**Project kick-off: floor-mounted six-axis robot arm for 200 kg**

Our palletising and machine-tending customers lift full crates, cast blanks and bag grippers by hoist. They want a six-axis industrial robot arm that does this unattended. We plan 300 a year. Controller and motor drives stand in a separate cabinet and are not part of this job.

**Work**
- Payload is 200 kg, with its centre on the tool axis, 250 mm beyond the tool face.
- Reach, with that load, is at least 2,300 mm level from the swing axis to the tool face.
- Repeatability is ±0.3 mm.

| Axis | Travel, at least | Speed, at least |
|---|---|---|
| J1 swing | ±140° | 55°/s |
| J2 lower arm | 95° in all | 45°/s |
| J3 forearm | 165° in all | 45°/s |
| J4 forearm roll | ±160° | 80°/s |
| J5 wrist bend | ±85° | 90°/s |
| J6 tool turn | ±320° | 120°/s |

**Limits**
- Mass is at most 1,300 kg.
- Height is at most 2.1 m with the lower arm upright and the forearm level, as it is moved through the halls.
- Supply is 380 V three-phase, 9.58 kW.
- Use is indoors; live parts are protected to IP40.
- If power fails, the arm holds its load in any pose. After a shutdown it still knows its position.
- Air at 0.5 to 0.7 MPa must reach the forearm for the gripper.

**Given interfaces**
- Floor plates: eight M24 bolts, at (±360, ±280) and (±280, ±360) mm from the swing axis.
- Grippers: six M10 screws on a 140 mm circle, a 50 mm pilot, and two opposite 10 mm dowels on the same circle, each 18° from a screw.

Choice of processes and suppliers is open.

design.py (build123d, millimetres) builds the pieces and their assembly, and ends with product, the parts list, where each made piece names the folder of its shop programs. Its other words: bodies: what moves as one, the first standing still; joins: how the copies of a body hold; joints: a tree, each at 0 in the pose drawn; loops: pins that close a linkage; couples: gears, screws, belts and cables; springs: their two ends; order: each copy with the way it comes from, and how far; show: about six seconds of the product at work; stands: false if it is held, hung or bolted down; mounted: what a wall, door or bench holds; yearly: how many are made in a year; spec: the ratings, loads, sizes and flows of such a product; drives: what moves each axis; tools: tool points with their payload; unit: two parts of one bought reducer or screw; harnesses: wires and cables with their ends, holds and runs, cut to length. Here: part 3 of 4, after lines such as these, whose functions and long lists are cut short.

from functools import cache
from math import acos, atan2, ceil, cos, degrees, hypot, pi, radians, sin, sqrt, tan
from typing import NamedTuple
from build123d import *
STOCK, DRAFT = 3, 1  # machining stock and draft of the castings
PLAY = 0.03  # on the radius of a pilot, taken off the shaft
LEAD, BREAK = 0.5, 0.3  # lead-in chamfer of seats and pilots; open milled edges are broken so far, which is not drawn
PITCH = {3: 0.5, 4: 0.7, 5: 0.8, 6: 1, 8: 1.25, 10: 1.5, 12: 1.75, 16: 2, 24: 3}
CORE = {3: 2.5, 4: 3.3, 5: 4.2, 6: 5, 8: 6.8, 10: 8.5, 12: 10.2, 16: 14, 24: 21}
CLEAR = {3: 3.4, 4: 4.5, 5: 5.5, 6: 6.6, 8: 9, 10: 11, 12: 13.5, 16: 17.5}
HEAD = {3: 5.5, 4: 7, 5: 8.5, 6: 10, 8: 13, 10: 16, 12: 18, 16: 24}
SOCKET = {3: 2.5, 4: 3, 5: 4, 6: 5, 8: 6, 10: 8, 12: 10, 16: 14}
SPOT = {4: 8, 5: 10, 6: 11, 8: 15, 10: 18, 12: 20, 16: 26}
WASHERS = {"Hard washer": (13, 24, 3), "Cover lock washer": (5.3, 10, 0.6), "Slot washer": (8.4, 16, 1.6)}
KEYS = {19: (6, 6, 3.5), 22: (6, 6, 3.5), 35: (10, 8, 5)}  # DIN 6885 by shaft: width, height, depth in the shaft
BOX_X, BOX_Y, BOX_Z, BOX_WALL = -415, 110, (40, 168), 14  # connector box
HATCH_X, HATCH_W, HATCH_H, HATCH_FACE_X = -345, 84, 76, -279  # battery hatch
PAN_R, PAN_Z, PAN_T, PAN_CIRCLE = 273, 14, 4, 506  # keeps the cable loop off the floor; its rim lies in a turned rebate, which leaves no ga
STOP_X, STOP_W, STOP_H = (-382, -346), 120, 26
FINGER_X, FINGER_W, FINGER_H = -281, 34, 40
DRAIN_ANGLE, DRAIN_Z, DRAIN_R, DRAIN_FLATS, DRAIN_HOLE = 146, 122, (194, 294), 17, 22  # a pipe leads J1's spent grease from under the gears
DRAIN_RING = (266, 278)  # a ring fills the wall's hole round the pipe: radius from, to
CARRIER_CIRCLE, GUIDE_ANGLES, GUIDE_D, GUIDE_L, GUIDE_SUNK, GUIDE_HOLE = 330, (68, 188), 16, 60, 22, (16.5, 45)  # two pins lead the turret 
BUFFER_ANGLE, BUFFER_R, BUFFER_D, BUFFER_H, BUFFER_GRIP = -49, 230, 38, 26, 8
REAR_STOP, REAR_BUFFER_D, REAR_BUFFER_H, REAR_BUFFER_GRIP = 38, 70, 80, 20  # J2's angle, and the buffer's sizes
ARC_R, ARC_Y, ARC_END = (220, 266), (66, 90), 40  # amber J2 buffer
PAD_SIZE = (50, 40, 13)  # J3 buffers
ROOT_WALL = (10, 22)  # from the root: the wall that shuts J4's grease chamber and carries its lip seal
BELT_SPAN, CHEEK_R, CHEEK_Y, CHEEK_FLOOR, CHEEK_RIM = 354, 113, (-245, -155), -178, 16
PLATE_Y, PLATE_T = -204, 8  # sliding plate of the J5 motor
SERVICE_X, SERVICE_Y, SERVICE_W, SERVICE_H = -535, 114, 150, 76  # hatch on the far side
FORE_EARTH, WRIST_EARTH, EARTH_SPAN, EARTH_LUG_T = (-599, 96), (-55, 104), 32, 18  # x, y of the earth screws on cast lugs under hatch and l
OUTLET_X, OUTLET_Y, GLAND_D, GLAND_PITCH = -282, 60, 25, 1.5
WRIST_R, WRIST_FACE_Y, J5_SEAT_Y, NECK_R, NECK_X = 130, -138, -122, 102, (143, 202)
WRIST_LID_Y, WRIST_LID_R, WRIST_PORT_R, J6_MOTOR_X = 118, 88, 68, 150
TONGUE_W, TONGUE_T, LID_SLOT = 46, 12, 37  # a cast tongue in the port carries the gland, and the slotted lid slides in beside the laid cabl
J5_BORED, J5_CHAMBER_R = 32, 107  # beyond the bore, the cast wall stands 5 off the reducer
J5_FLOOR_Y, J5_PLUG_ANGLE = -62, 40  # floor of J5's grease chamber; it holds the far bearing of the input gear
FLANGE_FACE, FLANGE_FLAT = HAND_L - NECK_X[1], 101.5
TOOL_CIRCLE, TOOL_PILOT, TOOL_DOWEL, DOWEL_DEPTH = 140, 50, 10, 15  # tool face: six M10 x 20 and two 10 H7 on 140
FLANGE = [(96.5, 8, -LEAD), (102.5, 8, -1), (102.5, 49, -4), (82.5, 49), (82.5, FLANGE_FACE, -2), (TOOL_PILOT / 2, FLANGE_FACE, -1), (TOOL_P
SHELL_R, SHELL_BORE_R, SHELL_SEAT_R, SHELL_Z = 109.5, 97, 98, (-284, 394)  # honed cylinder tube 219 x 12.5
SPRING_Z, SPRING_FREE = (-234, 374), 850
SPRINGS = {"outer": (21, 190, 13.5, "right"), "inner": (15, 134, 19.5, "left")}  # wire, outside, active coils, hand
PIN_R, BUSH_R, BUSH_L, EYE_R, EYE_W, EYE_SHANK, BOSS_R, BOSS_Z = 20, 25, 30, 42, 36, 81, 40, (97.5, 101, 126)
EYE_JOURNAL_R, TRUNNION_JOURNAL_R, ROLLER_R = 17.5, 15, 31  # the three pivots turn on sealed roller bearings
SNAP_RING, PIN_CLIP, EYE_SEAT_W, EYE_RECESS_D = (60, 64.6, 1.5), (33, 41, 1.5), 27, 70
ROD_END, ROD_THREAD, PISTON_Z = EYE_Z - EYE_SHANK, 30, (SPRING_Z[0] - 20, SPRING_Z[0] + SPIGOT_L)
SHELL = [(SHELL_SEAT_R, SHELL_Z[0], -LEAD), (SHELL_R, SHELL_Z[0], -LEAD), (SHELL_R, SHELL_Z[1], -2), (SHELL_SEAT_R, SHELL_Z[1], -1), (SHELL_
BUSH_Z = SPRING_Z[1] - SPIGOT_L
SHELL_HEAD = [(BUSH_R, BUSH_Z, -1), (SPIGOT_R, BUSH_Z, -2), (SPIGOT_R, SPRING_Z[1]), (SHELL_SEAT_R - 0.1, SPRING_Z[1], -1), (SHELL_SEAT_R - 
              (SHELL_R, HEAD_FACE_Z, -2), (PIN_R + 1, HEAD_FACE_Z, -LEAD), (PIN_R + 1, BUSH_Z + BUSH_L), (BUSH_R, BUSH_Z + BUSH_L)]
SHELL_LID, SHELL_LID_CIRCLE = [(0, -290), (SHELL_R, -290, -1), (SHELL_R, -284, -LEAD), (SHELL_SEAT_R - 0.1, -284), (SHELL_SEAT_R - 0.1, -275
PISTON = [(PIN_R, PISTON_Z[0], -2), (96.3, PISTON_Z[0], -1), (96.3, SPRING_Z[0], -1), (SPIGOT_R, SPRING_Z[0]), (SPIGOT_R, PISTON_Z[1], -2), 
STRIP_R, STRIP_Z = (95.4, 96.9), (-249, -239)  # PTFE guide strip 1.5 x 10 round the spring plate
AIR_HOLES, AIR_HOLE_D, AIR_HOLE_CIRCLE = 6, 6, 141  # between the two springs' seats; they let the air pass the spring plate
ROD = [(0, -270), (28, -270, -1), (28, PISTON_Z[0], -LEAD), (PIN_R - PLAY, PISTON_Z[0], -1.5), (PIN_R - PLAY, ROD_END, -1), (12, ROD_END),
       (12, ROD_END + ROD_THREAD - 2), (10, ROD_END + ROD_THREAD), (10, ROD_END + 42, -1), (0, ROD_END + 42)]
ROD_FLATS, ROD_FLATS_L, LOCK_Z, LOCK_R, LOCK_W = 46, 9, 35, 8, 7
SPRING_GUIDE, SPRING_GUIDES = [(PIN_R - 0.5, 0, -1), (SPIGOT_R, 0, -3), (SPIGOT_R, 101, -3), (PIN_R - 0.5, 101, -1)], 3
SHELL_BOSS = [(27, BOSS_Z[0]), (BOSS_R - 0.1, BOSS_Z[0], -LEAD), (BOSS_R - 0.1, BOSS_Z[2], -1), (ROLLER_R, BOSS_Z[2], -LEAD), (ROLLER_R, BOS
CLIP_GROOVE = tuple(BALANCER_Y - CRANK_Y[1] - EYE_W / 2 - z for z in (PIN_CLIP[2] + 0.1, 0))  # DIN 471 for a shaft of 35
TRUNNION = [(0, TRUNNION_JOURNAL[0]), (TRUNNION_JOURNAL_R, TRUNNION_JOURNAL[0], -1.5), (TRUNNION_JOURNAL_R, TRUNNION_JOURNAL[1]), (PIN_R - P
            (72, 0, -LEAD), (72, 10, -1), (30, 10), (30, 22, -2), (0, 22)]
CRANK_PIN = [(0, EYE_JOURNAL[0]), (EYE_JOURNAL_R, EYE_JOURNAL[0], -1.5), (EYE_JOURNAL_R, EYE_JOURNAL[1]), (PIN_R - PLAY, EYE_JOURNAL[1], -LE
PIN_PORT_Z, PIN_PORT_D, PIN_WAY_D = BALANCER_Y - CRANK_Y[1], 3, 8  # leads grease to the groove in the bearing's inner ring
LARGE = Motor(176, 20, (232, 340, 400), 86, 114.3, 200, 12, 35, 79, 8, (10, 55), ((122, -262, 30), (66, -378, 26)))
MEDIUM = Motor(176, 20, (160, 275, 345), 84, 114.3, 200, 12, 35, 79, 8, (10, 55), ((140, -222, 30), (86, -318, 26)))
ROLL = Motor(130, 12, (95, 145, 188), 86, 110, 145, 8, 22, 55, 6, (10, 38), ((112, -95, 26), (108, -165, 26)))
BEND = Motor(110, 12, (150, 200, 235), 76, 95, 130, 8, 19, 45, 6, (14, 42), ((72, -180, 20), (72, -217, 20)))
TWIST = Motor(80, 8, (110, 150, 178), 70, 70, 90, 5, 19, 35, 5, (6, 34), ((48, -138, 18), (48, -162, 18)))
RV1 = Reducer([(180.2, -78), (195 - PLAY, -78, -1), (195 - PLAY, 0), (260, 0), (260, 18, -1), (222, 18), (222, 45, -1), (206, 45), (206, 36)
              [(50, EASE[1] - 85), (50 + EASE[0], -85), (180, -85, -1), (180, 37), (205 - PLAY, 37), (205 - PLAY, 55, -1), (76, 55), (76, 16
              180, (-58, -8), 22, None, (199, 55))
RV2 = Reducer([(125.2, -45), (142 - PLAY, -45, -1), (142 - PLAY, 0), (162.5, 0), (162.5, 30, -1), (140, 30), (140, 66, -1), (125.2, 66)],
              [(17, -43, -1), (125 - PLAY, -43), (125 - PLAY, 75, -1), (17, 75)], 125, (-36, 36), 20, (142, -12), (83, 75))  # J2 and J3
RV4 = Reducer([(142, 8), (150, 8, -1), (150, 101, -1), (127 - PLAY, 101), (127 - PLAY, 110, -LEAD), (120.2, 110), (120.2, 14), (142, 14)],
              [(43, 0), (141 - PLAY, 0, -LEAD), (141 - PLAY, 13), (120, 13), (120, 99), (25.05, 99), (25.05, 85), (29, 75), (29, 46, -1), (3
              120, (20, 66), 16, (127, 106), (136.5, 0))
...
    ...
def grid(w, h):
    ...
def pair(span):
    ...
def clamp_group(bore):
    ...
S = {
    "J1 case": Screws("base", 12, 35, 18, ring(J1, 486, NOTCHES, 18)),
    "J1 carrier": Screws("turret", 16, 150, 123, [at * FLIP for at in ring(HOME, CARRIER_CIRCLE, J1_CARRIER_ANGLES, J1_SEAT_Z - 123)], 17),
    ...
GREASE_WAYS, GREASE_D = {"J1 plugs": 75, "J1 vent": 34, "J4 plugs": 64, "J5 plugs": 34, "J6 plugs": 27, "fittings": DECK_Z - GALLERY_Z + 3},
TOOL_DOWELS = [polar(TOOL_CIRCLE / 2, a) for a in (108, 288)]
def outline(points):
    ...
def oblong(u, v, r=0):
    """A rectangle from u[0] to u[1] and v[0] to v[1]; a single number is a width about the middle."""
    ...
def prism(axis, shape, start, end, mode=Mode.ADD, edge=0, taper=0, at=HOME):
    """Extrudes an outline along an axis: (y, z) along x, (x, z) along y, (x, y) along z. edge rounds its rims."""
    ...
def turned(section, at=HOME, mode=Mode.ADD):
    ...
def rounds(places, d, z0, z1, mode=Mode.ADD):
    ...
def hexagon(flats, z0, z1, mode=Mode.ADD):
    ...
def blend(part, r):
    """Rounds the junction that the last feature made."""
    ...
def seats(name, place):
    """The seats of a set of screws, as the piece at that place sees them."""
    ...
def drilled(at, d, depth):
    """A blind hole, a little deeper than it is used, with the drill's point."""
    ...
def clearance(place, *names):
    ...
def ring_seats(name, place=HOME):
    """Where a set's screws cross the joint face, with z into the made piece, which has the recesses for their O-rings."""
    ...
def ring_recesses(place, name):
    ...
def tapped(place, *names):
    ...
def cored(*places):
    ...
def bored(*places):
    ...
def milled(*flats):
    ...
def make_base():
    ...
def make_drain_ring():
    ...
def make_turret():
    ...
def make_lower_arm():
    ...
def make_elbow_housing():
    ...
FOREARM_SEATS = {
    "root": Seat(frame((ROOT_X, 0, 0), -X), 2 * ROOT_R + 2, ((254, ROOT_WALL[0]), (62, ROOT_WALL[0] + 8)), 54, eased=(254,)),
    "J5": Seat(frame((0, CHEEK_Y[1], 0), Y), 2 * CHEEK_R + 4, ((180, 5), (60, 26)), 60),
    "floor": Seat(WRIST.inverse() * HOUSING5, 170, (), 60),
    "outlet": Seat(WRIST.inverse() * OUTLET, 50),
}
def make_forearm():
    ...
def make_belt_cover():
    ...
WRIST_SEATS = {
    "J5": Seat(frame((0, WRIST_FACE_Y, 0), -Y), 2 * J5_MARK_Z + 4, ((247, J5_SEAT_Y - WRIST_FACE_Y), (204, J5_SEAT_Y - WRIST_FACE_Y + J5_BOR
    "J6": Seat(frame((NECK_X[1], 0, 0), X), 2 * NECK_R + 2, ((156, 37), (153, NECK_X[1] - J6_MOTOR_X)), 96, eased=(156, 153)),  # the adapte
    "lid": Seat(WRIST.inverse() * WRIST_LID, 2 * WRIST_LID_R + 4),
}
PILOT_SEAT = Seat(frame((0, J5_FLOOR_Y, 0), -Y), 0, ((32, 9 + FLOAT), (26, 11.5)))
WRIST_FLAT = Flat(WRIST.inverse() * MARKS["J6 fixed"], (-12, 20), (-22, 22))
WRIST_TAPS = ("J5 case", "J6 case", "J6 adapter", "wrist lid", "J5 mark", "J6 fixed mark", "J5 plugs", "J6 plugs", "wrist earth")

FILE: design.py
@cache
def wrist_body_casting():
    with BuildPart() as part:
        turned([(0, -WRIST_R + 6), (WRIST_R - 3, -WRIST_R + 6, 115), (WRIST_R + 1, 124, 8), (NECK_R, NECK_X[0], 6), (NECK_R, NECK_X[1] + STOCK), (0, NECK_X[1] + STOCK)], ALONG_X)
        turned([(0, WRIST_FACE_Y - STOCK), (WRIST_R, WRIST_FACE_Y - STOCK), (WRIST_R + 1, 110, 90), (0, 110)], ALONG_Y * Rot(0, 0, 180))
        blend(part, 20)
        rounds(ALONG_Y, 2 * WRIST_LID_R, 60, WRIST_LID_Y + STOCK)
        rounds(ALONG_Y, 2 * WRIST_LID_R + 8, WRIST_LID_Y + STOCK, 150, CUT)
        prism("z", oblong(MARK[0] + 6, MARK[1] + 6, 3), -14, 0, at=WRIST.inverse() * MARKS["J5"])
        with BuildPart(mode=CUT):  # motor room
            turned([(0, -110), (114, -110, 100), (116, 112, 10), (57.5, 124), (57.5, 160), (0, 160)], ALONG_X)
            prism("z", oblong(400, (-50, 100)), -150, 150, KEEP)
            rounds(ALONG_Y, 2 * WRIST_PORT_R, 0, 150)
        turned([(0, J5_SEAT_Y + J5_BORED), (J5_CHAMBER_R, J5_SEAT_Y + J5_BORED), (J5_CHAMBER_R, J5_FLOOR_Y, 4), (0, J5_FLOOR_Y)], ALONG_Y, CUT)
        turned([(0, J5_FLOOR_Y + 10), (32, J5_FLOOR_Y + 10), (24, J5_FLOOR_Y + 18, 3), (0, J5_FLOOR_Y + 18)], ALONG_Y)
        prism("y", oblong((WRIST_EARTH[0] - 27, WRIST_EARTH[0] + 11), 22, 5), WRIST_EARTH[1] - EARTH_LUG_T, WRIST_EARTH[1])
        prism("y", oblong((-TONGUE_W / 2, 100), TONGUE_W, TONGUE_W / 2 - 1), WRIST_LID_Y - TONGUE_T, WRIST_LID_Y + STOCK)
        cored(WRIST_SEATS["J5"], WRIST_SEATS["J6"])
    return part.part


def make_wrist_body():
    with BuildPart() as part:
        add(wrist_body_casting())
        bored(*WRIST_SEATS.values(), PILOT_SEAT)
        milled(WRIST_FLAT)
        rounds(WRIST.inverse() * WRIST_LID, GLAND_D, -TONGUE_T, 0, CUT)
        tapped(WRIST, *WRIST_TAPS)
    return part.part


def make_tool_flange():
    with BuildPart() as part:
        turned(FLANGE)
        clearance(J6, "J6 carrier")
        rounds(spots(HOME, TOOL_DOWELS, FLANGE_FACE), TOOL_DOWEL, -DOWEL_DEPTH, 0, CUT)
        prism("z", oblong((-60, 60), (-110, -FLANGE_FLAT)), 0, 50, CUT)  # flat for the zero mark
        tapped(J6, "tool", "J6 turning mark")
    return part.part


# ---------------------------------------------------------------- gears, sleeves and the belt drive
def teeth(module, count):
    """An involute wheel of 20 degrees with a tooth on +x."""
    pitch, alpha = module * count / 2, radians(20)
    base, tip, root = pitch * cos(alpha), pitch + module, pitch - 1.25 * module
    start = max(base, root)

    def half(r):
        a = acos(base / r)
        return degrees((pi * module / 2 - BACKLASH) / (2 * pitch) + tan(alpha) - alpha - tan(a) + a)

    edges = []
    for k in range(count):
        mid, step = 360 * k / count, 360 / count
        for side in (-1, 1):
            edges.append(Edge.make_three_point_arc(*[polar(r, mid + side * half(r)) for r in (start, (start + tip) / 2, tip)]))
            if start > root:
                edges.append(Edge.make_line(*[polar(r, mid + side * half(start)) for r in (root, start)]))
        edges.append(Edge.make_three_point_arc(*[polar(tip, mid + side * half(tip)) for side in (-1, 0, 1)]))
        edges.append(Edge.make_three_point_arc(*[polar(root, mid + a) for a in (half(start), step / 2, step - half(start))]))
    return Face(Wire(edges))


def hobbed(module, count, z0, z1):
    rim = Face(Wire.make_circle(module * (count / 2 + 2)), [teeth(module, count).outer_wire()])
    prism("z", rim, z0, z1, CUT)


def keyway_to(shaft):
    """How far the hub's keyway reaches from the axis."""
    return shaft / 2 + KEYS[shaft][1] - KEYS[shaft][2] + 0.3


def keyway(shaft, z0, z1):
    prism("z", oblong((0, keyway_to(shaft)), KEYS[shaft][0]), z0, z1, CUT)


def key_seat(shaft, z0, z1, mode=CUT):
    w, h, deep = KEYS[shaft]
    prism("x", oblong(w, (z0, z1), w / 2 - 0.1), shaft / 2 - deep, shaft / 2 - deep + h, mode)


def key_relief(motor):
    """Radius, start and end of the groove behind a pinion's keyway."""
    return keyway_to(motor.shaft) + RELIEF_OVER, motor.key[1] + 1, motor.key[1] + 1 + RELIEF_W


def pinion(section, gears, span, motor):
    r, start, end = key_relief(motor)
    with BuildPart() as part:
        turned(section)
        hobbed(gears.module, gears.pinion, *span)
        rounds(HOME, 2 * r, start, end, CUT)
        keyway(motor.shaft, 0, start)
    return part.part


def centre_wheel(section, gears, place, screws):
    with BuildPart() as part:
        turned(section)
        hobbed(gears.module, gears.wheel, 0, section[-1][1])
        clearance(place, screws)
    return part.part


def round_piece(section, place=HOME, screws=(), taps=(), rings=()):
    with BuildPart() as part:
        turned(section)
        for r, z in rings:
            ring_groove(r, z)
        clearance(place, *screws)
        tapped(place, *taps)
    return part.part


def ring_groove(r, z):
    turned(oblong((r - GROOVE_DEPTH, r + 0.5), (z - GROOVE_W / 2, z + GROOVE_W / 2)), mode=CUT)


def make_j1_pinion():
    return pinion(J1_PINION, J1_GEARS, J1_TEETH, LARGE)


def make_j4_pinion():
    return pinion(J4_PINION, J4_GEARS, J4_TEETH, ROLL)


def make_j1_centre_wheel():
    return centre_wheel(J1_WHEEL, J1_GEARS, WHEEL1, "J1 wheel")


def make_j4_centre_wheel():
    return centre_wheel(J4_WHEEL, J4_GEARS, WHEEL4, "J4 wheel")


def make_j1_cable_sleeve():
    return round_piece(J1_SLEEVE, SLEEVE1, ["J1 sleeve"], rings=J1_SLEEVE_RINGS)


def make_j4_cable_sleeve():
    return round_piece(J4_SLEEVE, SLEEVE4, ["J4 sleeve"], rings=[J4_SLEEVE_RING])


def make_j6_motor_adapter():
    with BuildPart() as part:
        turned(J6_ADAPTER)
        ring_groove(*ADAPTER_RING)
        clearance(M6, "J6 adapter")
        ring_recesses(M6, "J6 adapter")
        tapped(M6, "J6 motor")
    return part.part


def make_j5_bearing_housing():
    with BuildPart() as part:
        turned(J5_HOUSING)
        ring_groove(*HOUSING_RING)
        rounds(HOME, 2 * CIRCLIP_R, CIRCLIP_Z, CIRCLIP_Z + CIRCLIP_T + 0.1, CUT)
        clearance(HOUSING5, "J5 housing")
    return part.part


def pulley_r(count):
    return round(count * BELT_PITCH / (2 * pi) - BELT_LINE, 2)


def pulley_section(k):
    r, back, bore = pulley_r(PULLEY_TEETH[k]), -PULLEY_W - PULLEY_FLANGE_T, BEND.shaft / 2
    return [(bore, -PULLEY_L[k], -LEAD), (PULLEY_HUB_R, -PULLEY_L[k], -LEAD), (PULLEY_HUB_R, back), (PULLEY_FLANGE_R, back), (PULLEY_FLANGE_R, -PULLEY_W, -1), (r, -PULLEY_W), (r, 0), (bore, 0, -LEAD)]


def gap_flank(count, cutter=0):
    """One side of a groove on +x, as start, middle and end of its root arc and of its tip arc; with cutter, the path of a cutter of that radius."""
    r, flank = pulley_r(count), radians(GAP_FLANK)
    root = Vector(r - GAP_DEPTH + GAP_R, 0)
    straight = sqrt((r - GAP_TIP_R) ** 2 - (GAP_R + GAP_TIP_R - root.X * sin(flank)) ** 2) - root.X * cos(flank)
    tip = root + polar(GAP_R + GAP_TIP_R, 90 + GAP_FLANK) + polar(straight, GAP_FLANK)
    return ([root + polar(GAP_R - cutter, a) for a in (180, 135, 90 + GAP_FLANK)],
            [tip + polar(GAP_TIP_R + cutter, a) for a in (GAP_FLANK - 90, -45, degrees(atan2(tip.Y, tip.X)))])


def tooth_gap(count):
    root, tip = gap_flank(count)
    with BuildSketch() as sketch:
        with BuildLine():
            ThreePointArc(*root)
            Line(root[2], tip[0])
            ThreePointArc(*tip)
            Polyline(tip[2], tip[2] + X, (tip[2].X + 1, 0))
            mirror(about=Plane.XZ)
        make_face()
    return sketch.sketch


def pulley(k):
    with BuildPart() as part:
        turned(pulley_section(k))
        with BuildSketch():
            with PolarLocations(0, PULLEY_TEETH[k]):
                add(tooth_gap(PULLEY_TEETH[k]))
        extrude(amount=PULLEY_W, dir=-Z, mode=CUT)
        keyway(BEND.shaft, -PULLEY_L[k], 0)
    return part.part


def make_motor_pulley():
    return pulley(0)


def make_wrist_pulley():
    return pulley(1)


def make_belt():
    small, large = [pulley_r(count) for count in PULLEY_TEETH]
    lean = degrees(acos((small - large) / BELT_SPAN))
    with BuildPart() as part:
        with BuildSketch(Plane.XY.offset(-(PULLEY_W + BELT_W) / 2)):
            for more, mode in ((BELT_T, Mode.ADD), (0, CUT)):
                with BuildLine():
                    front = CenterArc((0, 0), large + more, -lean, 2 * lean)
                    rear = CenterArc((-BELT_SPAN, 0), small + more, lean, 360 - 2 * lean)
                    Line(front @ 1, rear @ 0)
                    Line(rear @ 1, front @ 0)
                make_face(mode=mode)
        extrude(amount=BELT_W)  # its teeth are left undrawn
    return part.part


def make_pulley_cheek():
    with BuildPart() as part:
        rounds(HOME, 2 * PULLEY_FLANGE_R, 0, LID_T)
        rounds(HOME, CLEAR[6], 0, LID_T, CUT)
    return part.part


def make_motor_plate():
    with BuildPart() as part:
        prism("z", MOTOR_PLATE, 0, PLATE_T)
        rounds(HOME, BEND.spigot + 0.3, 0, PLATE_T, CUT)
        for seat in seats("J5 plate", PLATE5):
            prism("z", oblong(CLEAR[8] + 8, CLEAR[8], 4.4), -PLATE_T, 0, CUT, at=seat)
        tapped(PLATE5, "J5 motor")
    return part.part


def make_jack_block():
    with BuildPart() as part:
        prism("z", oblong(*JACK_BLOCK[:2], 3), 0, JACK_BLOCK[2])
        clearance(JACK, "jack block")
        tapped(JACK, "jack")
    return part.part


# ---------------------------------------------------------------- balancer
def make_balancer_tube():
    with BuildPart() as part:
        turned(SHELL)
        rounds(ALONG_X, 2 * BOSS_R, -SHELL_R, SHELL_R, CUT)
        tapped(BALANCER, "balancer lid", "tube plug")
    return part.part


HEAD_VENT = (0, -34, 6)


def make_balancer_head():
    with BuildPart() as part:
        turned(SHELL_HEAD)
        rounds(Pos(*HEAD_VENT[:2]), HEAD_VENT[2], BUSH_Z, ROD_END, CUT)
    return part.part


def make_balancer_lid():
    return round_piece(SHELL_LID, BALANCER, ["balancer lid"], ["lid plug"])


def make_balancer_boss():
    return round_piece(SHELL_BOSS)


def make_spring_plate():
    with BuildPart() as part:
        turned(PISTON)
        turned(oblong(STRIP_R, STRIP_Z), mode=CUT)
        rounds(ring(HOME, AIR_HOLE_CIRCLE, AIR_HOLES), AIR_HOLE_D, *PISTON_Z, CUT)
    return part.part


def make_spring_guide():
    return round_piece(SPRING_GUIDE)


def make_pull_rod():
    with BuildPart() as part:
        turned(ROD)
        for r, z0, z1 in ROD_GROOVES:
            turned(oblong((r, 13), (z0, z1)), mode=CUT)
        for side in (1, -1):
            prism("z", oblong((side * ROD_FLATS / 2, side * ROD_FLATS), ROD_FLATS), ROD[0][1], ROD[0][1] + ROD_FLATS_L, CUT)
    return part.part


ROD_RELIEF_R, ROD_RELIEF_W = 9.8, 6
ROD_GROOVES = [(ROD_RELIEF_R, ROD_END, ROD_END + ROD_RELIEF_W), (LOCK_R, ROD_END + LOCK_Z - LOCK_W / 2, ROD_END + LOCK_Z + LOCK_W / 2)]
ROD_EYE = [(-EYE_SHANK, -26, 3), (-10, -EYE_R, 40), (EYE_R, -EYE_R, EYE_R - 1), (EYE_R, EYE_R, EYE_R - 1), (-10, EYE_R, 40), (-EYE_SHANK, 26, 3)]
ROD_EYE_THREAD, ROD_EYE_DRILLED = 32, 43


def make_rod_eye():
    with BuildPart() as part:
        prism("z", ROD_EYE, -EYE_W / 2, EYE_W / 2)
        rounds(HOME, 2 * ROLLER_R, -EYE_W, EYE_W, CUT)
        rounds([HOME, FLIP], EYE_RECESS_D, EYE_SEAT_W / 2, EYE_W, CUT)
        tapped(EYE, "eye lock")
        rounds(ALONG_X, 24, -EYE_SHANK, ROD_EYE_THREAD - EYE_SHANK, CUT)
        rounds(ALONG_X, CORE[24], -EYE_SHANK, ROD_EYE_DRILLED - EYE_SHANK, CUT)
    return part.part


def spring(which):
    wire, outside, *_ = SPRINGS[which]
    return round_piece(oblong((outside / 2 - wire, outside / 2), (0, SPRING_Z[1] - SPRING_Z[0])))


def make_outer_spring():
    return spring("outer")


def make_inner_spring():
    return spring("inner")


def make_trunnion_pin():
    with BuildPart() as part:
        turned(TRUNNION)
        rounds(seats("trunnions", TRUNNIONS[0])[:4], CLEAR[10], -10, 0, CUT)
        tapped(TRUNNIONS[0], "trunnion jacks")
    return part.part


def make_crank_pin():
    with BuildPart() as part:
        turned(CRANK_PIN)
        turned(oblong((PIN_CLIP[0] / 2, PIN_R), CLIP_GROOVE), mode=CUT)
        clearance(PIN, "pin")
        tapped(PIN, "pin plug")
        drilled(HOME, PIN_WAY_D, -PIN_PORT_Z)
        rounds(Pos(0, 0, PIN_PORT_Z) * ALONG_X, PIN_PORT_D, 0, PIN_R, CUT)
    return part.part


# ---------------------------------------------------------------- stops
STOP_HALF = [(STOP_X[0] + 0.1, STOP_W / 2 - 0.1, 10), (STOP_X[1] - 0.1, STOP_W / 2 - 0.1, 10), (STOP_X[1] - 0.1, FINGER_W / 2, 8.5), (FINGER_X, FINGER_W / 2, 1)]
STOP_PLAN = STOP_HALF + [(x, -y, r) for x, y, r in STOP_HALF[::-1]]
ARC_FOOT = (25, 37, 50)  # x from, x to, width
BUFFER_SECTION, REAR_BUFFER_SECTION = [[(CLEAR[m] / 2, 0), (d / 2, 0), (d / 2, h, -2), (SPOT[m] / 2, h), (SPOT[m] / 2, grip), (CLEAR[m] / 2, grip)]
                                       for m, d, h, grip in ((8, BUFFER_D, BUFFER_H, BUFFER_GRIP), (12, REAR_BUFFER_D, REAR_BUFFER_H, REAR_BUFFER_GRIP))]
ARC_AT = ARM * frame((0, sum(ARC_Y) / 2, 0), -Y)


def make_stop_block():
    with BuildPart() as part:
        prism("z", STOP_PLAN, 0, FINGER_H)
        for side in (1, -1):
            prism("z", oblong((STOP_X[0], FINGER_X), (side * FINGER_W / 2, side * STOP_W)), STOP_H, FINGER_H, CUT)
        clearance(STOP, "stop")
    return part.part


def arc_outline():
    with BuildSketch() as sketch:
        Circle(ARC_R[1])
        Circle(ARC_R[0], mode=CUT)
        Polygon((ARC_FOOT[0], ARC_FOOT[0] * tan(radians(ARC_END))), polar(400, ARC_END), (ARC_FOOT[0], 400), align=None, mode=KEEP)
        add(outline(ARC_FOOT_PLAN))
        fillet(sketch.vertices().sort_by_distance((ARC_FOOT[1], ARC_R[0], 0))[0], 6.5)
    return sketch.sketch


ARC_FOOT_PLAN = oblong(ARC_FOOT[:2], (202, 260))


def make_buffer_arc():
    half = (ARC_Y[1] - ARC_Y[0]) / 2
    with BuildPart() as part:
        prism("z", arc_outline(), -ARC_FOOT[2] / 2, ARC_FOOT[2] / 2)
        for side in (1, -1):
            prism("z", oblong((ARC_FOOT[1], 300), (0, 300)), side * half, side * ARC_FOOT[2], CUT)
        clearance(ARC_AT, "arc")
    return part.part


def make_buffer():
    return round_piece(BUFFER_SECTION)


def make_rear_buffer():
    return round_piece(REAR_BUFFER_SECTION)


def make_buffer_pad():
    with BuildPart() as part:
        prism("z", oblong(*PAD_SIZE[:2], 3), 0, PAD_SIZE[2])
        rounds(seats("pads", PADS[0])[:2], CLEAR[6], -S["pads"].grip, 0, CUT)
        rounds(seats("pads", PADS[0])[:2], SPOT[6], 0, S["pads"].sunk, CUT)
    return part.part


# ---------------------------------------------------------------- cable guides
def collar_outline():
    with BuildSketch() as sketch:
        Circle(COLLAR_R)
        Rectangle(2 * COLLAR_R, COLLAR_R, align=(Align.CENTER, Align.MIN), mode=CUT)
        SlotOverall(2 * COLLAR_GAP[1], COLLAR_GAP[0], rotation=90, mode=CUT)
    return sketch.sketch


def make_cable_collar():
    with BuildPart() as part:
        prism("z", collar_outline(), -COLLAR_H / 2, COLLAR_H / 2)
        clearance(COLLAR, "centre clamp")
    return part.part


def make_deck_ring():
    return round_piece(DECK_RING, DECK_RING_AT, ["deck ring"])


# ---------------------------------------------------------------- sheet metal
def bent(strip):
    """Folds a strip: its section is extruded, then the last leg is trimmed to its width."""
    path, t, r = [Vector(p) for p in strip.path], strip.t, strip.radius
    ways = [(b - a).normalized() for a, b in zip(path, path[1:])]
    ups = [Vector(-w.Y, w.X) for w in ways]
    under, over = [tuple(path[0])[:2]], [tuple(path[0] + ups[0] * t)[:2]]
    for k in range(1, len(ways)):
        rising = ways[k - 1].cross(ways[k]).Z > 0
        under.append((path[k].X, path[k].Y, r + t * rising))
        over.append((*tuple(path[k] + (ups[k - 1] + ups[k]) * t)[:2], r + t * (not rising)))
    prism("y", under + [tuple(path[-1])[:2], tuple(path[-1] + ups[-1] * t)[:2]] + over[::-1], *strip.spans[0])
    if strip.spans[-1] != strip.spans[0]:
        for wide, narrow in zip(strip.spans[0], strip.spans[-1]):
            prism("y", oblong((path[1].X - r - 2 * t, path[1].X), (0, path[2].Y)), narrow, wide, CUT)


def bracket(strip, place, screws=(), taps=(), spare=()):
    with BuildPart() as part:
        bent(strip)
        for x, z in (strip.path[0], strip.path[-1]):
            fillet([e for e in part.edges() if abs(e.length - strip.t) < 0.01 and hypot(e.center().X - x, e.center().Z - z) < strip.t], STRIP_CORNER)
        for name in screws:
            rounds(seats(name, place), CLEAR[S[name].d], -S[name].grip, 0, CUT)
        tapped(place, *taps)
        if spare:
            rounds(spots(HOME, spare), CLEAR[5], 0, 50, CUT)
    return part.part


def make_arm_cable_bracket():
    return bracket(ARM_BRACKET, BRACKETS[0], ["brackets", "low clamp"], spare=[(68, 0), (92, 0)])


def make_top_cable_bracket():
    return bracket(TOP_BRACKET, BRACKETS[2], ["top bracket"], ["top clamp"])


def make_elbow_side_bracket():
    return bracket(SIDE_BRACKET, SIDE_AT, ["side bracket"], spare=[(40, -20), (40, 20), (54, -20), (54, 20), (47, 35)])


def make_elbow_loop_bracket():
    return bracket(LOOP_BRACKET, LOOP_AT, ["loop bracket"], ["loop clamp"])


def make_elbow_rear_bracket():
    return bracket(REAR_BRACKET, REAR_AT, ["rear bracket"], ["rear clamp"])


def plate(shape, t, place, screws, taps=(), bores=(), windows=()):
    with BuildPart() as part:
        prism("z", shape, 0, t)
        clearance(place, screws)
        tapped(place, *taps)
        for at, d in bores:
            rounds(place.inverse() * at, d, -2 * t, 2 * t, CUT)
        for at, window in windows:
            prism("z", window, -2 * t, 2 * t, CUT, at=place.inverse() * at)
    return part.part


BULKHEAD_D, STANDOFF_D = 16, 4.2


def make_lifting_eye():
    return plate(EYE_PLATE, EYE_T, LIFT_EYE, "lift eye", bores=[(LIFT_EYE * Pos(EYE_HOLE[0], 0), EYE_HOLE[1])])


def make_clamp_plate():
    return plate(CLAMP_PLATE, CLAMP_PLATE_T, CENTRE_PLATE, "centre plate", ["centre clamp"])


def make_connector_plate():
    cut_out = oblong(86, 35, 2)  # panel cut-out of a size 16B housing
    return plate(oblong(2 * BOX_Y - 4, BOX_Z[1] - BOX_Z[0] - 4, 6), LID_T, PANEL, "panel", ["inlets", "earth"], [(AIR_IN, BULKHEAD_D + 0.4)], [(at, cut_out) for at in INLETS])


def make_base_pan():
    return plate(Face(Wire.make_circle(PAN_R)), PAN_T, PAN, "pan")


def make_battery_hatch():
    return plate(oblong(HATCH_W + 26, BOX_Z[1] - BOX_Z[0] - 2, 6), LID_T, HATCH, "hatch", bores=[(at, STANDOFF_D) for at in spots(HATCH, grid(*BOARD_HOLES))])


def make_forearm_hatch():
    return plate(oblong(SERVICE_W + 30, SERVICE_H + 30, 8), LID_T, SERVICE, "service", bores=[(AIR_OUT, BULKHEAD_D + 0.4)])


def make_wrist_lid():
    return plate(Face(Wire.make_circle(WRIST_LID_R)), LID_T, WRIST_LID, "wrist lid", windows=[(WRIST_LID, oblong((-LID_SLOT / 2, 2 * WRIST_LID_R), LID_SLOT, LID_SLOT / 2 - 0.5))])


def make_zero_mark():
    with BuildPart() as part:
        prism("z", oblong(*MARK[:2], 1), 0, MARK[2])
        clearance(MARKS["J2"], "J2 mark")
        prism("z", oblong(MARK[0], 0.2), MARK[2] - 0.3, MARK[2], CUT)  # the engraved line
    return part.part


def make_battery_board():
    with BuildPart() as part:
        prism("z", oblong(*BOARD[:2]), 0, BOARD[2])
        rounds(spots(HOME, grid(*BOARD_HOLES)), 3.2, 0, BOARD[2], CUT)
        rounds([at for y in CELL_Y for at in spots(Pos(0, y), CELL_PEGS)], CELL_PEG_D, 0, BOARD[2], CUT)
    return part.part


# ---------------------------------------------------------------- bought parts
def rotor_section(m, gap=0):
    """Shaft, magnets and brake disc."""
    r, stator, brake = m.shaft / 2 + 2.5, m.ends[0], m.ends[1]
    return [(0, 8 - brake - gap), (r + gap, 8 - brake - gap), (r + gap, -stator - 22 - gap), (0.3 * m.side + gap, -stator - 22 - gap), (0.3 * m.side + gap, -stator - 16 + gap), (r + gap, -stator - 16 + gap),
            (r + gap, 14 - stator - gap), (0.26 * m.side + gap, 14 - stator - gap), (0.26 * m.side + gap, -m.flange - 20 + gap), (r + gap, -m.flange - 20 + gap), (r + gap, 3 + gap)]


def make_motor(m):
    stator, brake, tail = m.ends
    half = m.side / 2
    with BuildPart() as part:
        prism("z", oblong(m.side, m.side, 0.08 * m.side), -m.flange, 0, edge=1)
        rounds(HOME, m.spigot - 2 * PLAY, 0, 3)
        rib, reach = 0.09 * m.side, 0.25 * m.side
        eared, bolted = [[Rot(0, 0, 90 * k) * Pos(half - rib / 2 - 0.5, side * reach) for k in range(4)] for side in (1, -1)]
        rounds(HOME, 0.95 * m.side, -brake, -m.flange)
        for seam in (m.flange + 0.12 * m.side, stator):  # the joints of end shield, stator and brake housing
            turned(oblong((0.475 * m.side - 1.5, half), (-seam - 2, -seam)), mode=CUT)
        for places, end in ((eared, brake), (bolted, stator)):  # eight ribs; four carry the stator's tie bolts, and four run on to hold the brake
            for at in places:
                prism("z", oblong((-1.4 * rib, rib / 2), rib, 2), -end, -m.flange, at=at)
        rounds(bolted, 0.6 * rib, -stator - 0.4 * rib, -stator)
        turned([(0, -tail), (m.cap / 2, -tail, 4), (m.cap / 2, -brake), (0, -brake)])
        rounds(ring(HOME, m.cap + 1, range(45, 316, 15)), 5, -tail, -(tail + brake) / 2, CUT)
        for x, z, d in m.sockets:
            if m is ROLL:  # angled sockets
                prism("x", oblong(d + 2, (z - d / 2 - 1, z + d / 2 + 1), d / 2), m.cap / 2 - 8, x + d / 2, edge=10)
                rounds(frame((x, 0, z), -Y), d - 3, 0, ANGLED)
            else:
                prism("x", oblong(d + 6, (z - d / 2 - 2, z + d / 2 + 2), 3), m.cap / 2 - 8, x - (20 if x > 80 else 6))
                rounds(frame((0, 0, z), X), d, m.cap / 2 - 8, x)
        if m.side > 150:  # terminal box of the brake
            prism("x", oblong(40, (-brake + 6, m.sockets[0][1] + 24), 4), half - 10, half + 16)
        turned(rotor_section(m, 0.05) + [(0, 3.05)], mode=CUT)
        rounds(ring(HOME, m.circle, 4, 0, 45), CLEAR[m.screw], -m.flange, 0, CUT)
    return part.part


ANGLED = 26


def tip_thread(m):
    return 3 * m.tip_screw

def make_rotor(m):
    with BuildPart() as part:
        shoulder = [(m.shaft / 2 + 2.5, 10), (m.shaft / 2 - PLAY / 3, 10)] if m is BEND else [(m.shaft / 2 - PLAY / 3, 3)]
        turned(rotor_section(m) + shoulder + [(m.shaft / 2 - PLAY / 3, m.shaft_l, -LEAD), (0, m.shaft_l)])
        key_seat(m.shaft, *m.key)
        rounds(HOME, m.tip_screw, m.shaft_l - tip_thread(m), m.shaft_l, CUT)
    return part.part


def make_key(m):
    with BuildPart() as part:
        key_seat(m.shaft, *m.key, Mode.ADD)
    return part.part


def main_bearing_section(rv, z=0, gap=0):
    return oblong((rv.run - 4 - gap, rv.run + 6), (z - gap, z + rv.bearing_w + gap))


def make_case(rv, place, screws=(), taps=()):
    with BuildPart() as part:
        turned(rv.case)
        for z in rv.bearings:
            turned(main_bearing_section(rv, z), mode=CUT)
        if rv.spigot_ring:
            ring_groove(*rv.spigot_ring)
        if rv is RV1:
            rounds(seats("drain pipe", place), DRAIN_HOLE - 2, 0, 2, CUT)
        if rv is RV4:
            prism("z", oblong(18, 40), 0, 2, CUT, at=place.inverse() * MARKS["J4 turning"])
        clearance(place, *screws)
        tapped(place, *taps)
    return part.part


def make_carrier(rv, place, screws=(), taps=()):
    with BuildPart() as part:
        turned(rv.carrier)
        for z in rv.bearings:
            turned(main_bearing_section(rv, z, 0.03), mode=CUT)
        r, z = rv.face_ring
        turned(oblong((r - GROOVE_W / 2, r + GROOVE_W / 2), (z - GROOVE_DEPTH, z + GROOVE_DEPTH)), mode=CUT)
        if rv is RV1:
            rounds([place.inverse() * at for at in GUIDES], GUIDE_D, -GUIDE_SUNK, 0, CUT)
        clearance(place, *screws)
        tapped(place, *taps)
    return part.part


def make_input_gear(section, motor):
    with BuildPart() as part:
        turned(section)
        keyway(motor.shaft, 0, motor.key[1] + 1)
    return part.part


J5_KEY = Pos(0, 0, J5_INPUT[-1][1] - BEND.shaft_l)  # its end is like the motor's


def make_j5_input_shaft():
    with BuildPart() as part:
        turned(J5_INPUT)
        key_seat(BEND.shaft, *[z + J5_KEY.position.Z for z in BEND.key])
        rounds(J5_KEY, BEND.tip_screw, BEND.shaft_l - tip_thread(BEND), BEND.shaft_l, CUT)
    return part.part


@cache
def make_bearing(name, outer):
    bore, outside, width = BEARINGS[name]
    race = bore / 2 + 0.16 * (outside - bore)
    with BuildPart() as part:
        turned([(race + 0.03, 0.3), (outside / 2 - 3, 0.3), (outside / 2 - 3, 0), (outside / 2, 0), (outside / 2, width), (outside / 2 - 3, width), (outside / 2 - 3, width - 0.3), (race + 0.03, width - 0.3)]
               if outer else oblong((bore / 2, race), (0, width)))
        if name == "6824":  # the balls in their grooves, which keep the rings together
            gap = 0.1 * outer
            turned(oblong((race - 1, race + 2 + gap), (width / 4 - gap, 3 * width / 4 + gap)), mode=CUT if outer else Mode.ADD)
        if outer and name == "5007":
            for side in (HOME, FLIP):
                turned(oblong((SNAP_RING[0] / 2, outside), (EYE_SEAT_W / 2 - 0.2, EYE_SEAT_W / 2 + SNAP_RING[2] + 0.1)), Pos(0, 0, width / 2) * side, CUT)
    return part.part


@cache
def make_circlip(bore, outside, t, gap):
    with BuildPart() as part:
        turned(oblong((bore / 2, outside / 2), (0, t)))
        prism("z", oblong((0, outside), gap), 0, t, CUT)
    return part.part


@cache
def make_lip_seal(bore, outside, width):
    return round_piece([(bore / 2 + 1, 0), (outside / 2, 0), (outside / 2, width), (outside / 2 - 2, width), (outside / 2 - 2, 2), (bore / 2 + 2.5, 2), (bore / 2 + 2.5, width - 1), (bore / 2 - 0.1, width - 1), (bore / 2 - 0.1, width - 2)])


@cache
def make_o_ring(r):
    with BuildPart() as part:
        Torus(r, CORD / 2)
    return part.part


def radial_ring(at, r, z):
    return at * Pos(0, 0, z) * make_o_ring(r - GROOVE_DEPTH + CORD / 2)


def screw_rings(name):
    return [at * Pos(0, 0, GROOVE_DEPTH - CORD / 2) * make_o_ring((ceil(SEALED[name]) - CORD) / 2) for at in ring_seats(name)]


def seal_washers(*names):
    bore, outside = SEAL_WASHERS[S[names[0]].d]
    washer = round_piece(oblong((bore / 2, outside / 2), (-SEAL_WASHER_T, 0)))
    return [S[name].seats[0] * washer for name in names]


def face_ring(at, rv):
    r, z = rv.face_ring
    return at * Pos(0, 0, z + (GROOVE_DEPTH - CORD / 2) * (-1 if z else 1)) * make_o_ring(r)


@cache
def make_screw(kind, d, length):
    with BuildPart() as part:
        shank = [(0, -length), (d / 2, -length, -min(0.6, 0.12 * d)), (d / 2, 0)]
        if kind == "Screw":
            turned(shank + [(HEAD[d] / 2, 0), (HEAD[d] / 2, d, -0.1 * d), (0, d)])
            hexagon(SOCKET[d], 0.45 * d, d, CUT)
        elif kind == "Grease plug":
            turned(shank + [(8.75, 0), (8.75, 1), (7.5, 3), (3.5, 5.5), (0, 5.5)])
            hexagon(6, 2.2, 5.5, CUT)
        elif kind == "Button screw":
            turned(shank + [(5.25, 0), (5.25, 0.6), (4.5, 1.9), (2.5, 3.3), (0, 3.3)])
            hexagon(4, 1.2, 3.3, CUT)
        elif kind == "Jack screw":
            turned(shank + [(0, 0)])
            hexagon(10, 0, 4)
        elif kind == "Set screw":
            turned(shank + [(0, 0)])
            hexagon(d / 2, -3.5, 0, CUT)
        elif kind == "Drain pipe":
            long = DRAIN_R[1] - DRAIN_R[0]
            turned(shank + [(0, 0)])
            hexagon(DRAIN_FLATS, 0, long)
            rounds(HOME, GREASE_D, -length, long, CUT)
            rounds(HOME, d, long - S["J1 outlet"].thread, long, CUT)
        else:
            turned([(2, -length), *shank[1:], (9, 0), (9, 10), (10, 10), (10, 38, 2), (0, 38), (0, 30), (2, 30)])
            hexagon(19, 0, 8)
    return part.part


def make_nut(d, flats, height):
    with BuildPart() as part:
        hexagon(flats, 0, height)
        rounds(HOME, d, 0, height, CUT)
    return part.part


@cache
def make_cable_clamp(bore):
    length, height, span = CLAMP_GROUPS[clamp_group(bore)]
    with BuildPart() as part:
        prism("z", oblong(length, CLAMP_W, 6), 0, height)
        rounds(frame((0, 0, height / 2), Y), bore, -CLAMP_W, CLAMP_W, CUT)
        rounds(spots(HOME, pair(span)), CLEAR[6], 0, height, CUT)
        rounds(spots(HOME, pair(span)), SPOT[6], height - CLAMP_SUNK, height, CUT)
    return part.part


def make_gland():
    with BuildPart() as part:
        turned([(6, -9), (GLAND_D / 2, -9), (GLAND_D / 2, 8), (15, 8), (15, 28, 6), (6, 28)])
        hexagon(30, 0, 5)
        rounds(HOME, 12, 0, 5, CUT)
    return part.part


def make_air_bulkhead(body):
    """Push-in bulkhead union; in the rotary one, the hexagon body holds the bearing of the inner end."""
    with BuildPart() as part:
        rounds(HOME, BULKHEAD_D, -20, body + 14)
        hexagon(19, 0, body)
        rounds(HOME, 8, -20, body + 14, CUT)
    return part.part


def make_inlet():
    with BuildPart() as part:
        prism("z", oblong(115, 44, 4), 0, INLET_T)
        prism("z", oblong(93, 42, 4), INLET_T, 29)
        for end in (HOME, Rot(0, 0, 180)):  # the two locking levers on their pegs, drawn shut
            rounds(end * frame((24, 0, 16), Y), 7, -INLET_W / 2, INLET_W / 2)
            for side in (1, -1):
                prism("y", [(16, 10, 4), (30, 10, 4), (58, 30, 2), (58, 44, 2), (16, 44, 6)], side * (INLET_W / 2 - 5), side * (INLET_W / 2 - 2), at=end)
            prism("z", oblong((55.5, 59), INLET_W - 5), 33, 41, at=end)
        prism("z", oblong(84, 34, 2), -14, 0)
        prism("z", oblong(84, 34, 2), 14, 29, CUT)
        rounds(spots(HOME, grid(*INLET_HOLES)), CLEAR[4], 0, INLET_T, CUT)
    return part.part


def copies(kind, d, length):
    return [seat * Pos(0, 0, s.lift) * make_screw(kind, d, length) for s in S.values() if (s.kind, s.d, s.length) == (kind, d, length) for seat in s.seats]


def washers(name):
    bore, outside, t = WASHERS[name]
    washer = round_piece(oblong((bore / 2, outside / 2), (0, t)))
    return [seat * washer for s in S.values() if s.washer == name for seat in s.seats]


def bearings(name, outer):
    return [at * make_bearing(name, outer) for at in BEARINGS_AT[name]]


def main_bearings(rv, *places):
    shape = round_piece(main_bearing_section(rv))
    return [at * Pos(0, 0, z) * shape for at in places for z in rv.bearings]


BEARINGS_AT = {"6824": [J1, J1 * Pos(0, 0, 94)], "6911": [M1 * Pos(0, 0, 148)], "6813": [J4 * Pos(0, 0, -40), J4 * Pos(0, 0, 34)],
               "6908": [M4 * Pos(0, 0, 102)], "6005": [HOUSING5 * Pos(0, 0, 22)], "6002": [WRIST * PILOT_SEAT.at * FLIP],
               "2206": [at * Pos(0, 0, BOSS_Z[1]) for at in BOSSES], "5007": [EYE * Pos(0, 0, -EYE_W / 2)]}

if __name__ == "__main__":
    large, large_rotor, large_key, small_key = make_motor(LARGE), make_rotor(LARGE), make_key(LARGE), make_key(BEND)
    arm_case, arm_carrier, arm_input = make_case(RV2, J2, ["J2 case"]), make_carrier(RV2, J2, taps=["J2 carrier"]), make_input_gear(J2_INPUT, LARGE)
    cheek, boss, trunnion, pad, mark, arm_bracket = make_pulley_cheek(), make_balancer_boss(), make_trunnion_pin(), make_buffer_pad(), make_zero_mark(), make_arm_cable_bracket()
    spring_guide, inlet, gland, bulkhead_nut = make_spring_guide(), make_inlet(), make_gland(), make_nut(BULKHEAD_D, 19, 5)
    standoff = round_piece(oblong((1.5, STANDOFF_D / 2), (0, STANDOFF_H)))
    guide_pin = round_piece([(0, 0), *[(GUIDE_D / 2, z, -1.6) for z in (0, GUIDE_L)], (0, GUIDE_L)])
    nut, lock_washer = make_nut(6, 10, 5.2), round_piece(oblong((3.2, 5.5), (0, WASHER_T)))
    assembly = Compound(children=[
        HOME * make_base(),  # Base-1
        HOME * make_turret(),  # Turret-1
        ARM * make_lower_arm(),  # Lower arm-1
        ELBOW * make_elbow_housing(),  # Elbow housing-1
        WRIST * make_forearm(),  # Forearm-1
        COVER * make_belt_cover(),  # Belt cover-1
        WRIST * make_wrist_body(),  # Wrist body-1
        J6 * make_tool_flange(),  # Tool flange-1
        *[at * large for at in (M1, M2)],  # Large motor
        *[at * large_rotor for at in (ROTOR1, M2)],  # Large motor rotor
        M3 * make_motor(MEDIUM),  # J3 motor-1
        M3 * make_rotor(MEDIUM),  # J3 motor rotor-1
        M4 * make_motor(ROLL),  # J4 motor-1
        ROTOR4 * make_rotor(ROLL),  # J4 motor rotor-1
        M5 * make_motor(BEND),  # J5 motor-1
        M5 * make_rotor(BEND),  # J5 motor rotor-1
        M6 * make_motor(TWIST),  # J6 motor-1
        M6 * make_rotor(TWIST),  # J6 motor rotor-1
        *[at * large_key for at in (ROTOR1, M2, M3)],  # Large key
        *[at * small_key for at in (ROTOR4 * Pos(1.5, 0, -4), M5, J5 * J5_KEY, M6 * Pos(0, 0, -8))],  # Small key
        J1 * make_case(RV1, J1, ["J1 case"], ["drain pipe"]),  # J1 reducer case-1
        J1 * make_carrier(RV1, J1, ["J1 carrier"], ["J1 sleeve"]),  # J1 reducer carrier-1
        J1 * round_piece(J1_INPUT, J1, taps=["J1 wheel"]),  # J1 reducer input gear-1
        *main_bearings(RV1, J1),  # J1 reducer main bearing
        *[at * arm_case for at in (J2, J3)],  # Arm reducer case
        *[at * arm_carrier for at in (J2, J3)],  # Arm reducer carrier
        *[at * arm_input for at in (M2, M3)],  # Arm reducer input gear
        *main_bearings(RV2, J2, J3),  # Arm reducer main bearing
        J4 * make_case(RV4, J4, taps=["J4 case", "J4 turning mark"]),  # J4 reducer case-1
        J4 * make_carrier(RV4, J4, ["J4 carrier"]),  # J4 reducer carrier-1
        J4 * round_piece(J4_INPUT, J4, taps=["J4 wheel"]),  # J4 reducer input gear-1
        *main_bearings(RV4, J4),  # J4 reducer main bearing
        J5 * make_case(RV5, J5, ["J5 case"], ["J5 jacks"]),  # J5 reducer case-1
        J5 * make_carrier(RV5, J5, taps=["J5 carrier"]),  # J5 reducer carrier-1
        J5 * make_j5_input_shaft(),  # J5 reducer input gear-1
        *main_bearings(RV5, J5),  # J5 reducer main bearing
        J6 * make_case(RV6, J6, ["J6 case"]),  # J6 reducer case-1
        J6 * make_carrier(RV6, J6, taps=["J6 carrier", "J6 outlet"]),  # J6 reducer carrier-1
        M6 * make_input_gear(J6_INPUT, TWIST),  # J6 reducer input gear-1
        *main_bearings(RV6, J6),  # J6 reducer main bearing
        ROTOR1 * make_j1_pinion(),  # J1 pinion-1
        WHEEL1 * make_j1_centre_wheel(),  # J1 centre wheel-1
        SLEEVE1 * make_j1_cable_sleeve(),  # J1 cable sleeve-1
        ROTOR4 * make_j4_pinion(),  # J4 pinion-1
        WHEEL4 * make_j4_centre_wheel(),  # J4 centre wheel-1
        SLEEVE4 * make_j4_cable_sleeve(),  # J4 cable sleeve-1
        HOUSING5 * make_j5_bearing_housing(),  # J5 bearing housing-1
        PULLEYS[0] * make_motor_pulley(),  # Motor pulley-1
        PULLEYS[1] * make_wrist_pulley(),  # Wrist pulley-1
        *[at * cheek for at in PULLEYS],  # Pulley cheek
        PULLEYS[1] * make_belt(),  # Belt-1
        PLATE5 * make_motor_plate(),  # Motor plate-1
        JACK * make_jack_block(),  # Jack block-1
        *[at * nut for at in (S["jack"].seats[0] * Pos(0, 0, -S["jack"].grip), EARTHS["earth"] * Pos(0, 0, -LID_T) * FLIP)],  # Nut M6
        HOUSING5 * Pos(0, 0, CIRCLIP_Z) * make_circlip(41, 2 * CIRCLIP_R, CIRCLIP_T, 12),  # Circlip-1
        M6 * make_j6_motor_adapter(),  # J6 motor adapter-1
        *bearings("6824", False),  # Bearing 6824 inner
        *bearings("6824", True),  # Bearing 6824 outer
        *bearings("6911", False),  # Bearing 6911 inner
        *bearings("6911", True),  # Bearing 6911 outer
        *bearings("6813", False),  # Bearing 6813 inner
        *bearings("6813", True),  # Bearing 6813 outer
        *bearings("6908", False),  # Bearing 6908 inner
        *bearings("6908", True),  # Bearing 6908 outer
        *bearings("6005", False),  # Bearing 6005 inner
        *bearings("6005", True),  # Bearing 6005 outer
        *bearings("6002", False),  # Bearing 6002 inner
        *bearings("6002", True),  # Bearing 6002 outer
        *bearings("2206", False),  # Bearing 2206 inner
        *bearings("2206", True),  # Bearing 2206 outer
        *bearings("5007", False),  # Bearing 5007 inner
        *bearings("5007", True),  # Bearing 5007 outer
        *[at * Pos(0, 0, 10) * make_lip_seal(55, 72, 8) for at in (M1, M2, M3)],  # Lip seal 55
        M4 * Pos(0, 0, 11) * make_lip_seal(40, 55, 8),  # Lip seal 40-1
        HOUSING5 * Pos(0, 0, -6) * FLIP * make_lip_seal(25, 40, 7),  # Lip seal 25-1
        M6 * Pos(0, 0, 8) * make_lip_seal(30, 42, 7),  # Lip seal 30-1
        WRIST * FOREARM_SEATS["root"].at * Pos(0, 0, -ROOT_WALL[0] - 8) * make_lip_seal(2 * J4_TRACK_R, 62, 8),  # Lip seal 48-1
        *seal_washers("J1 tip", "J2 tip", "J3 tip"),  # Seal washer M8
        *seal_washers("J4 tip"),  # Seal washer M6
        *seal_washers("J6 tip"),  # Seal washer M5
        face_ring(J1, RV1),  # J1 face O-ring-1
        *[face_ring(at, RV2) for at in (J2, J3)],  # Arm face O-ring
        face_ring(J4, RV4),  # J4 face O-ring-1
        face_ring(J5, RV5),  # J5 face O-ring-1
        face_ring(J6, RV6),  # J6 face O-ring-1
        *[radial_ring(at, *RV2.spigot_ring) for at in (J2, J3)],  # Arm spigot O-ring
        radial_ring(J4, *RV4.spigot_ring),  # J4 spigot O-ring-1
        radial_ring(J5, *RV5.spigot_ring),  # J5 spigot O-ring-1
        radial_ring(J6, *RV6.spigot_ring),  # J6 spigot O-ring-1
        radial_ring(M6, *ADAPTER_RING),  # J6 motor O-ring-1
        *[radial_ring(SLEEVE1, r, z) for r, z in J1_SLEEVE_RINGS],  # J1 sleeve O-ring
        radial_ring(SLEEVE4, *J4_SLEEVE_RING),  # J4 sleeve O-ring-1
        radial_ring(HOUSING5, *HOUSING_RING),  # J5 housing O-ring-1
        *screw_rings("J1 carrier"),  # J1 carrier O-ring
        *screw_rings("J6 adapter"),  # J6 adapter O-ring
        *[at * Pos(0, 0, -GUIDE_SUNK) * guide_pin for at in GUIDES],  # Guide pin
        BALANCER * make_balancer_tube(),  # Balancer tube-1
        BALANCER * make_balancer_head(),  # Balancer head-1
        BALANCER * make_balancer_lid(),  # Balancer lid-1
        *[at * boss for at in BOSSES],  # Balancer boss
        BALANCER * make_spring_plate(),  # Spring plate-1
        BALANCER * make_pull_rod(),  # Pull rod-1
        BALANCER * round_piece(oblong(STRIP_R, STRIP_Z)),  # Guide strip-1
        *[BALANCER * Pos(0, 0, PISTON_Z[1] + k * SPRING_GUIDE[-1][1]) * spring_guide for k in range(SPRING_GUIDES)],  # Spring guide
        *[EYE * side * Pos(0, 0, EYE_SEAT_W / 2) * make_circlip(*SNAP_RING, 4) for side in (HOME, FLIP)],  # Snap ring
        PIN * Pos(0, 0, CLIP_GROOVE[1] - PIN_CLIP[2]) * make_circlip(*PIN_CLIP, 6),  # Pin circlip-1
        EYE * make_rod_eye(),  # Rod eye-1
        BALANCER * Pos(0, 0, SPRING_Z[0]) * make_outer_spring(),  # Outer spring-1
        BALANCER * Pos(0, 0, SPRING_Z[0]) * make_inner_spring(),  # Inner spring-1
        *[at * trunnion for at in TRUNNIONS],  # Trunnion pin
        PIN * make_crank_pin(),  # Crank pin-1
        BALANCER * Pos(0, 0, BUSH_Z) * round_piece(oblong((PIN_R, BUSH_R + PLAY), (0, BUSH_L))),  # Rod bush-1
        STOP * make_stop_block(),  # Stop block-1
        ARC_AT * make_buffer_arc(),  # Buffer arc-1
        BUFFER * make_buffer(),  # Buffer-1
        REAR_BUFFER * make_rear_buffer(),  # Rear buffer-1
        *[at * pad for at in PADS],  # Buffer pad
        LIFT_EYE * make_lifting_eye(),  # Lifting eye-1
        CENTRE_PLATE * make_clamp_plate(),  # Clamp plate-1
        *[at * arm_bracket for at in BRACKETS[:2]],  # Arm cable bracket
        BRACKETS[2] * make_top_cable_bracket(),  # Top cable bracket-1
        SIDE_AT * make_elbow_side_bracket(),  # Elbow side bracket-1
        LOOP_AT * make_elbow_loop_bracket(),  # Elbow loop bracket-1
        REAR_AT * make_elbow_rear_bracket(),  # Elbow rear bracket-1
        *[CLAMPS[name] * make_cable_clamp(CLAMP_BORES[name]) for name in ("turret", "low", "middle", "top", "loop")],  # Cable clamp 25
        CLAMPS["rear"] * make_cable_clamp(CLAMP_BORES["rear"]),  # Cable clamp 22-1
        CLAMPS["strut"] * make_cable_clamp(CLAMP_BORES["strut"]),  # Cable clamp 16-1
        COLLAR * make_cable_collar(),  # Cable collar-1
        DECK_RING_AT * make_deck_ring(),  # Deck ring-1
        *[at * mark for at in MARKS.values()],  # Zero mark
        PAN * make_base_pan(),  # Base pan-1
        DRAIN * Pos(0, 0, DRAIN_RING[0]) * make_drain_ring(),  # Drain ring-1
        PANEL * make_connector_plate(),  # Connector plate-1
        *[at * inlet for at in INLETS],  # Base socket
        *[at * lock_washer for at in EARTHS.values()],  # Earth lock washer
        HATCH * make_battery_hatch(),  # Battery hatch-1
        *[at * FLIP * standoff for at in spots(HATCH, grid(*BOARD_HOLES), LID_T)],  # Standoff
        BOARD_AT * make_battery_board(),  # Battery board-1
        SERVICE * make_forearm_hatch(),  # Forearm hatch-1
        WRIST_LID * make_wrist_lid(),  # Wrist lid-1
        *[at * gland for at in (OUTLET, WRIST_LID)],  # Cable gland
        AIR_IN * make_air_bulkhead(24),  # Air swivel-1
        AIR_OUT * make_air_bulkhead(6),  # Air bulkhead-1
        *[at * Pos(0, 0, -LID_T) * FLIP * bulkhead_nut for at in (AIR_IN, AIR_OUT)],  # Bulkhead nut
        *washers("Hard washer"),  # Hard washer
        *washers("Cover lock washer"),  # Cover lock washer
        *washers("Slot washer"),  # Slot washer
        *copies("Set screw", 6, 10),  # Set screw
        *copies("Drain pipe", 10, 10),  # Drain pipe
        *copies("Grease fitting", 10, 10),  # Grease fitting
        *copies("Grease plug", 10, 10),  # Grease plug
        *copies("Jack screw", 6, 40),  # Jack screw
        *copies("Button screw", 6, 16),  # Button screw
        *copies("Screw", 3, 6),  # Screw M3x6
        *copies("Screw", 4, 8),  # Screw M4x8
        *copies("Screw", 4, 10),  # Screw M4x10
        *copies("Screw", 4, 12),  # Screw M4x12
        *copies("Screw", 5, 12),  # Screw M5x12
        *copies("Screw", 5, 16),  # Screw M5x16
        *copies("Screw", 5, 20),  # Screw M5x20
        *copies("Screw", 5, 35),  # Screw M5x35
        *copies("Screw", 6, 10),  # Screw M6x10
        *copies("Screw", 6, 12),  # Screw M6x12
        *copies("Screw", 6, 16),  # Screw M6x16
        *copies("Screw", 6, 20),  # Screw M6x20
        *copies("Screw", 6, 25),  # Screw M6x25
        *copies("Screw", 6, 35),  # Screw M6x35
        *copies("Screw", 6, 40),  # Screw M6x40
        *copies("Screw", 6, 45),  # Screw M6x45
        *copies("Screw", 6, 50),  # Screw M6x50
        *copies("Screw", 6, 90),  # Screw M6x90
        *copies("Screw", 8, 16),  # Screw M8x16
        *copies("Screw", 8, 20),  # Screw M8x20
        *copies("Screw", 8, 25),  # Screw M8x25
        *copies("Screw", 8, 35),  # Screw M8x35
        *copies("Screw", 8, 70),  # Screw M8x70
        *copies("Screw", 8, 120),  # Screw M8x120
        *copies("Screw", 10, 25),  # Screw M10x25
        *copies("Screw", 10, 35),  # Screw M10x35
        *copies("Screw", 10, 110),  # Screw M10x110
        *copies("Screw", 12, 35),  # Screw M12x35
        *copies("Screw", 12, 40),  # Screw M12x40
        *copies("Screw", 12, 45),  # Screw M12x45
        *copies("Screw", 12, 50),  # Screw M12x50
        *copies("Screw", 12, 55),  # Screw M12x55
        *copies("Screw", 16, 45),  # Screw M16x45
        *copies("Screw", 16, 55),  # Screw M16x55
        *copies("Screw", 16, 150),  # Screw M16x150
    ])


# ---------------------------------------------------------------- product
def screw_piece(s):
    return f"Screw M{s.d}x{s.length}" if s.kind == "Screw" else s.kind


def screw_copies(name):
    sets = list(S)
    before = sum(len(S[other].seats) for other in sets[:sets.index(name)] if screw_piece(S[other]) == screw_piece(S[name]))
    return [f"{screw_piece(S[name])}-{before + k + 1}" for k in range(len(S[name].seats))]


def washer_copies(name):
    sets, washer = list(S), S[name].washer
    before = sum(len(S[other].seats) for other in sets[:sets.index(name)] if S[other].washer == washer)
    return [f"{washer}-{before + k + 1}" for k in range(len(S[name].seats)) if washer]


def point(at, *offset):
    return [round(v, 2) for v in (at * Pos(*offset) if offset else at).position]


def way(at, axis=Z):
    return [round(v, 5) for v in (at * Pos(axis)).position - at.position]


def thread(at, d, z0, z1, male=False, pitch=None):
    return {"male": male, "d": d, "pitch": pitch or PITCH[d], "from": point(at, 0, 0, z0), "to": point(at, 0, 0, z1)}


def threads(place, *names):
    return [thread(seat, S[name].d, -S[name].grip, -S[name].grip - S[name].thread) for name in names for seat in seats(name, place)]


def made(material, finish, *names, **more):
    return {name: {"folder": name.lower().replace(" ", "_"), "material": material, "finish": finish, **more} for name in names}


def bought(what, finish="steel", grams=None, **more):
    return {"bought": what, "finish": finish, **({"grams": grams} if grams else {}), **more}


def servo(name, rating, m, grams):
    what = f"AC servo motor 380 V {rating} with 24 V brake, thermal protector and 17-bit absolute encoder"
    return {name: bought(what, BLACK, 0.75 * grams), f"{name} rotor": bought(what, "steel", 0.25 * grams, threads=[thread(HOME, m.tip_screw, m.shaft_l, m.shaft_l - tip_thread(m))])}


def reducer(name, rating, grams, finish="steel", **tapped_parts):
    shares = {"case": 0.33, "carrier": 0.56, "input gear": 0.03, "main bearing": 0}
    return {f"{name} reducer {part}": bought(f"two-stage cycloidal reducer, {rating}", finish if part == "case" else "steel", round(share * grams), threads=tapped_parts.get(part.split()[0], []))
            for part, share in shares.items()}


def named(piece, *numbers):
    return [f"{piece}-{k}" for k in numbers]


def put(copies_, at=None, travel=60, axis=Z):
    step = {"put": [copies_] if isinstance(copies_, str) else copies_}
    return {**step, "from": way(at, axis), "travel": travel} if at else step


def group(name, *steps):
    return {"group": name, "steps": list(steps)}


def drive(*names, clear=2):
    """Steps that drive these sets of screws, one for each direction."""
    steps = []
    for name in names:
        ways = [way(seat) for seat in S[name].seats]
        if S[name].washer:
            steps.append(put(washer_copies(name), S[name].seats[0], S[name].sunk + 8))
        for toward in [w for k, w in enumerate(ways) if w not in ways[:k]]:
            steps.append({"put": [c for c, w in zip(screw_copies(name), ways) if w == toward], "from": toward, "travel": S[name].length + S[name].sunk + clear})
    return steps


def bearing(name, k):
    return [f"Bearing {name} inner-{k}", f"Bearing {name} outer-{k}"]
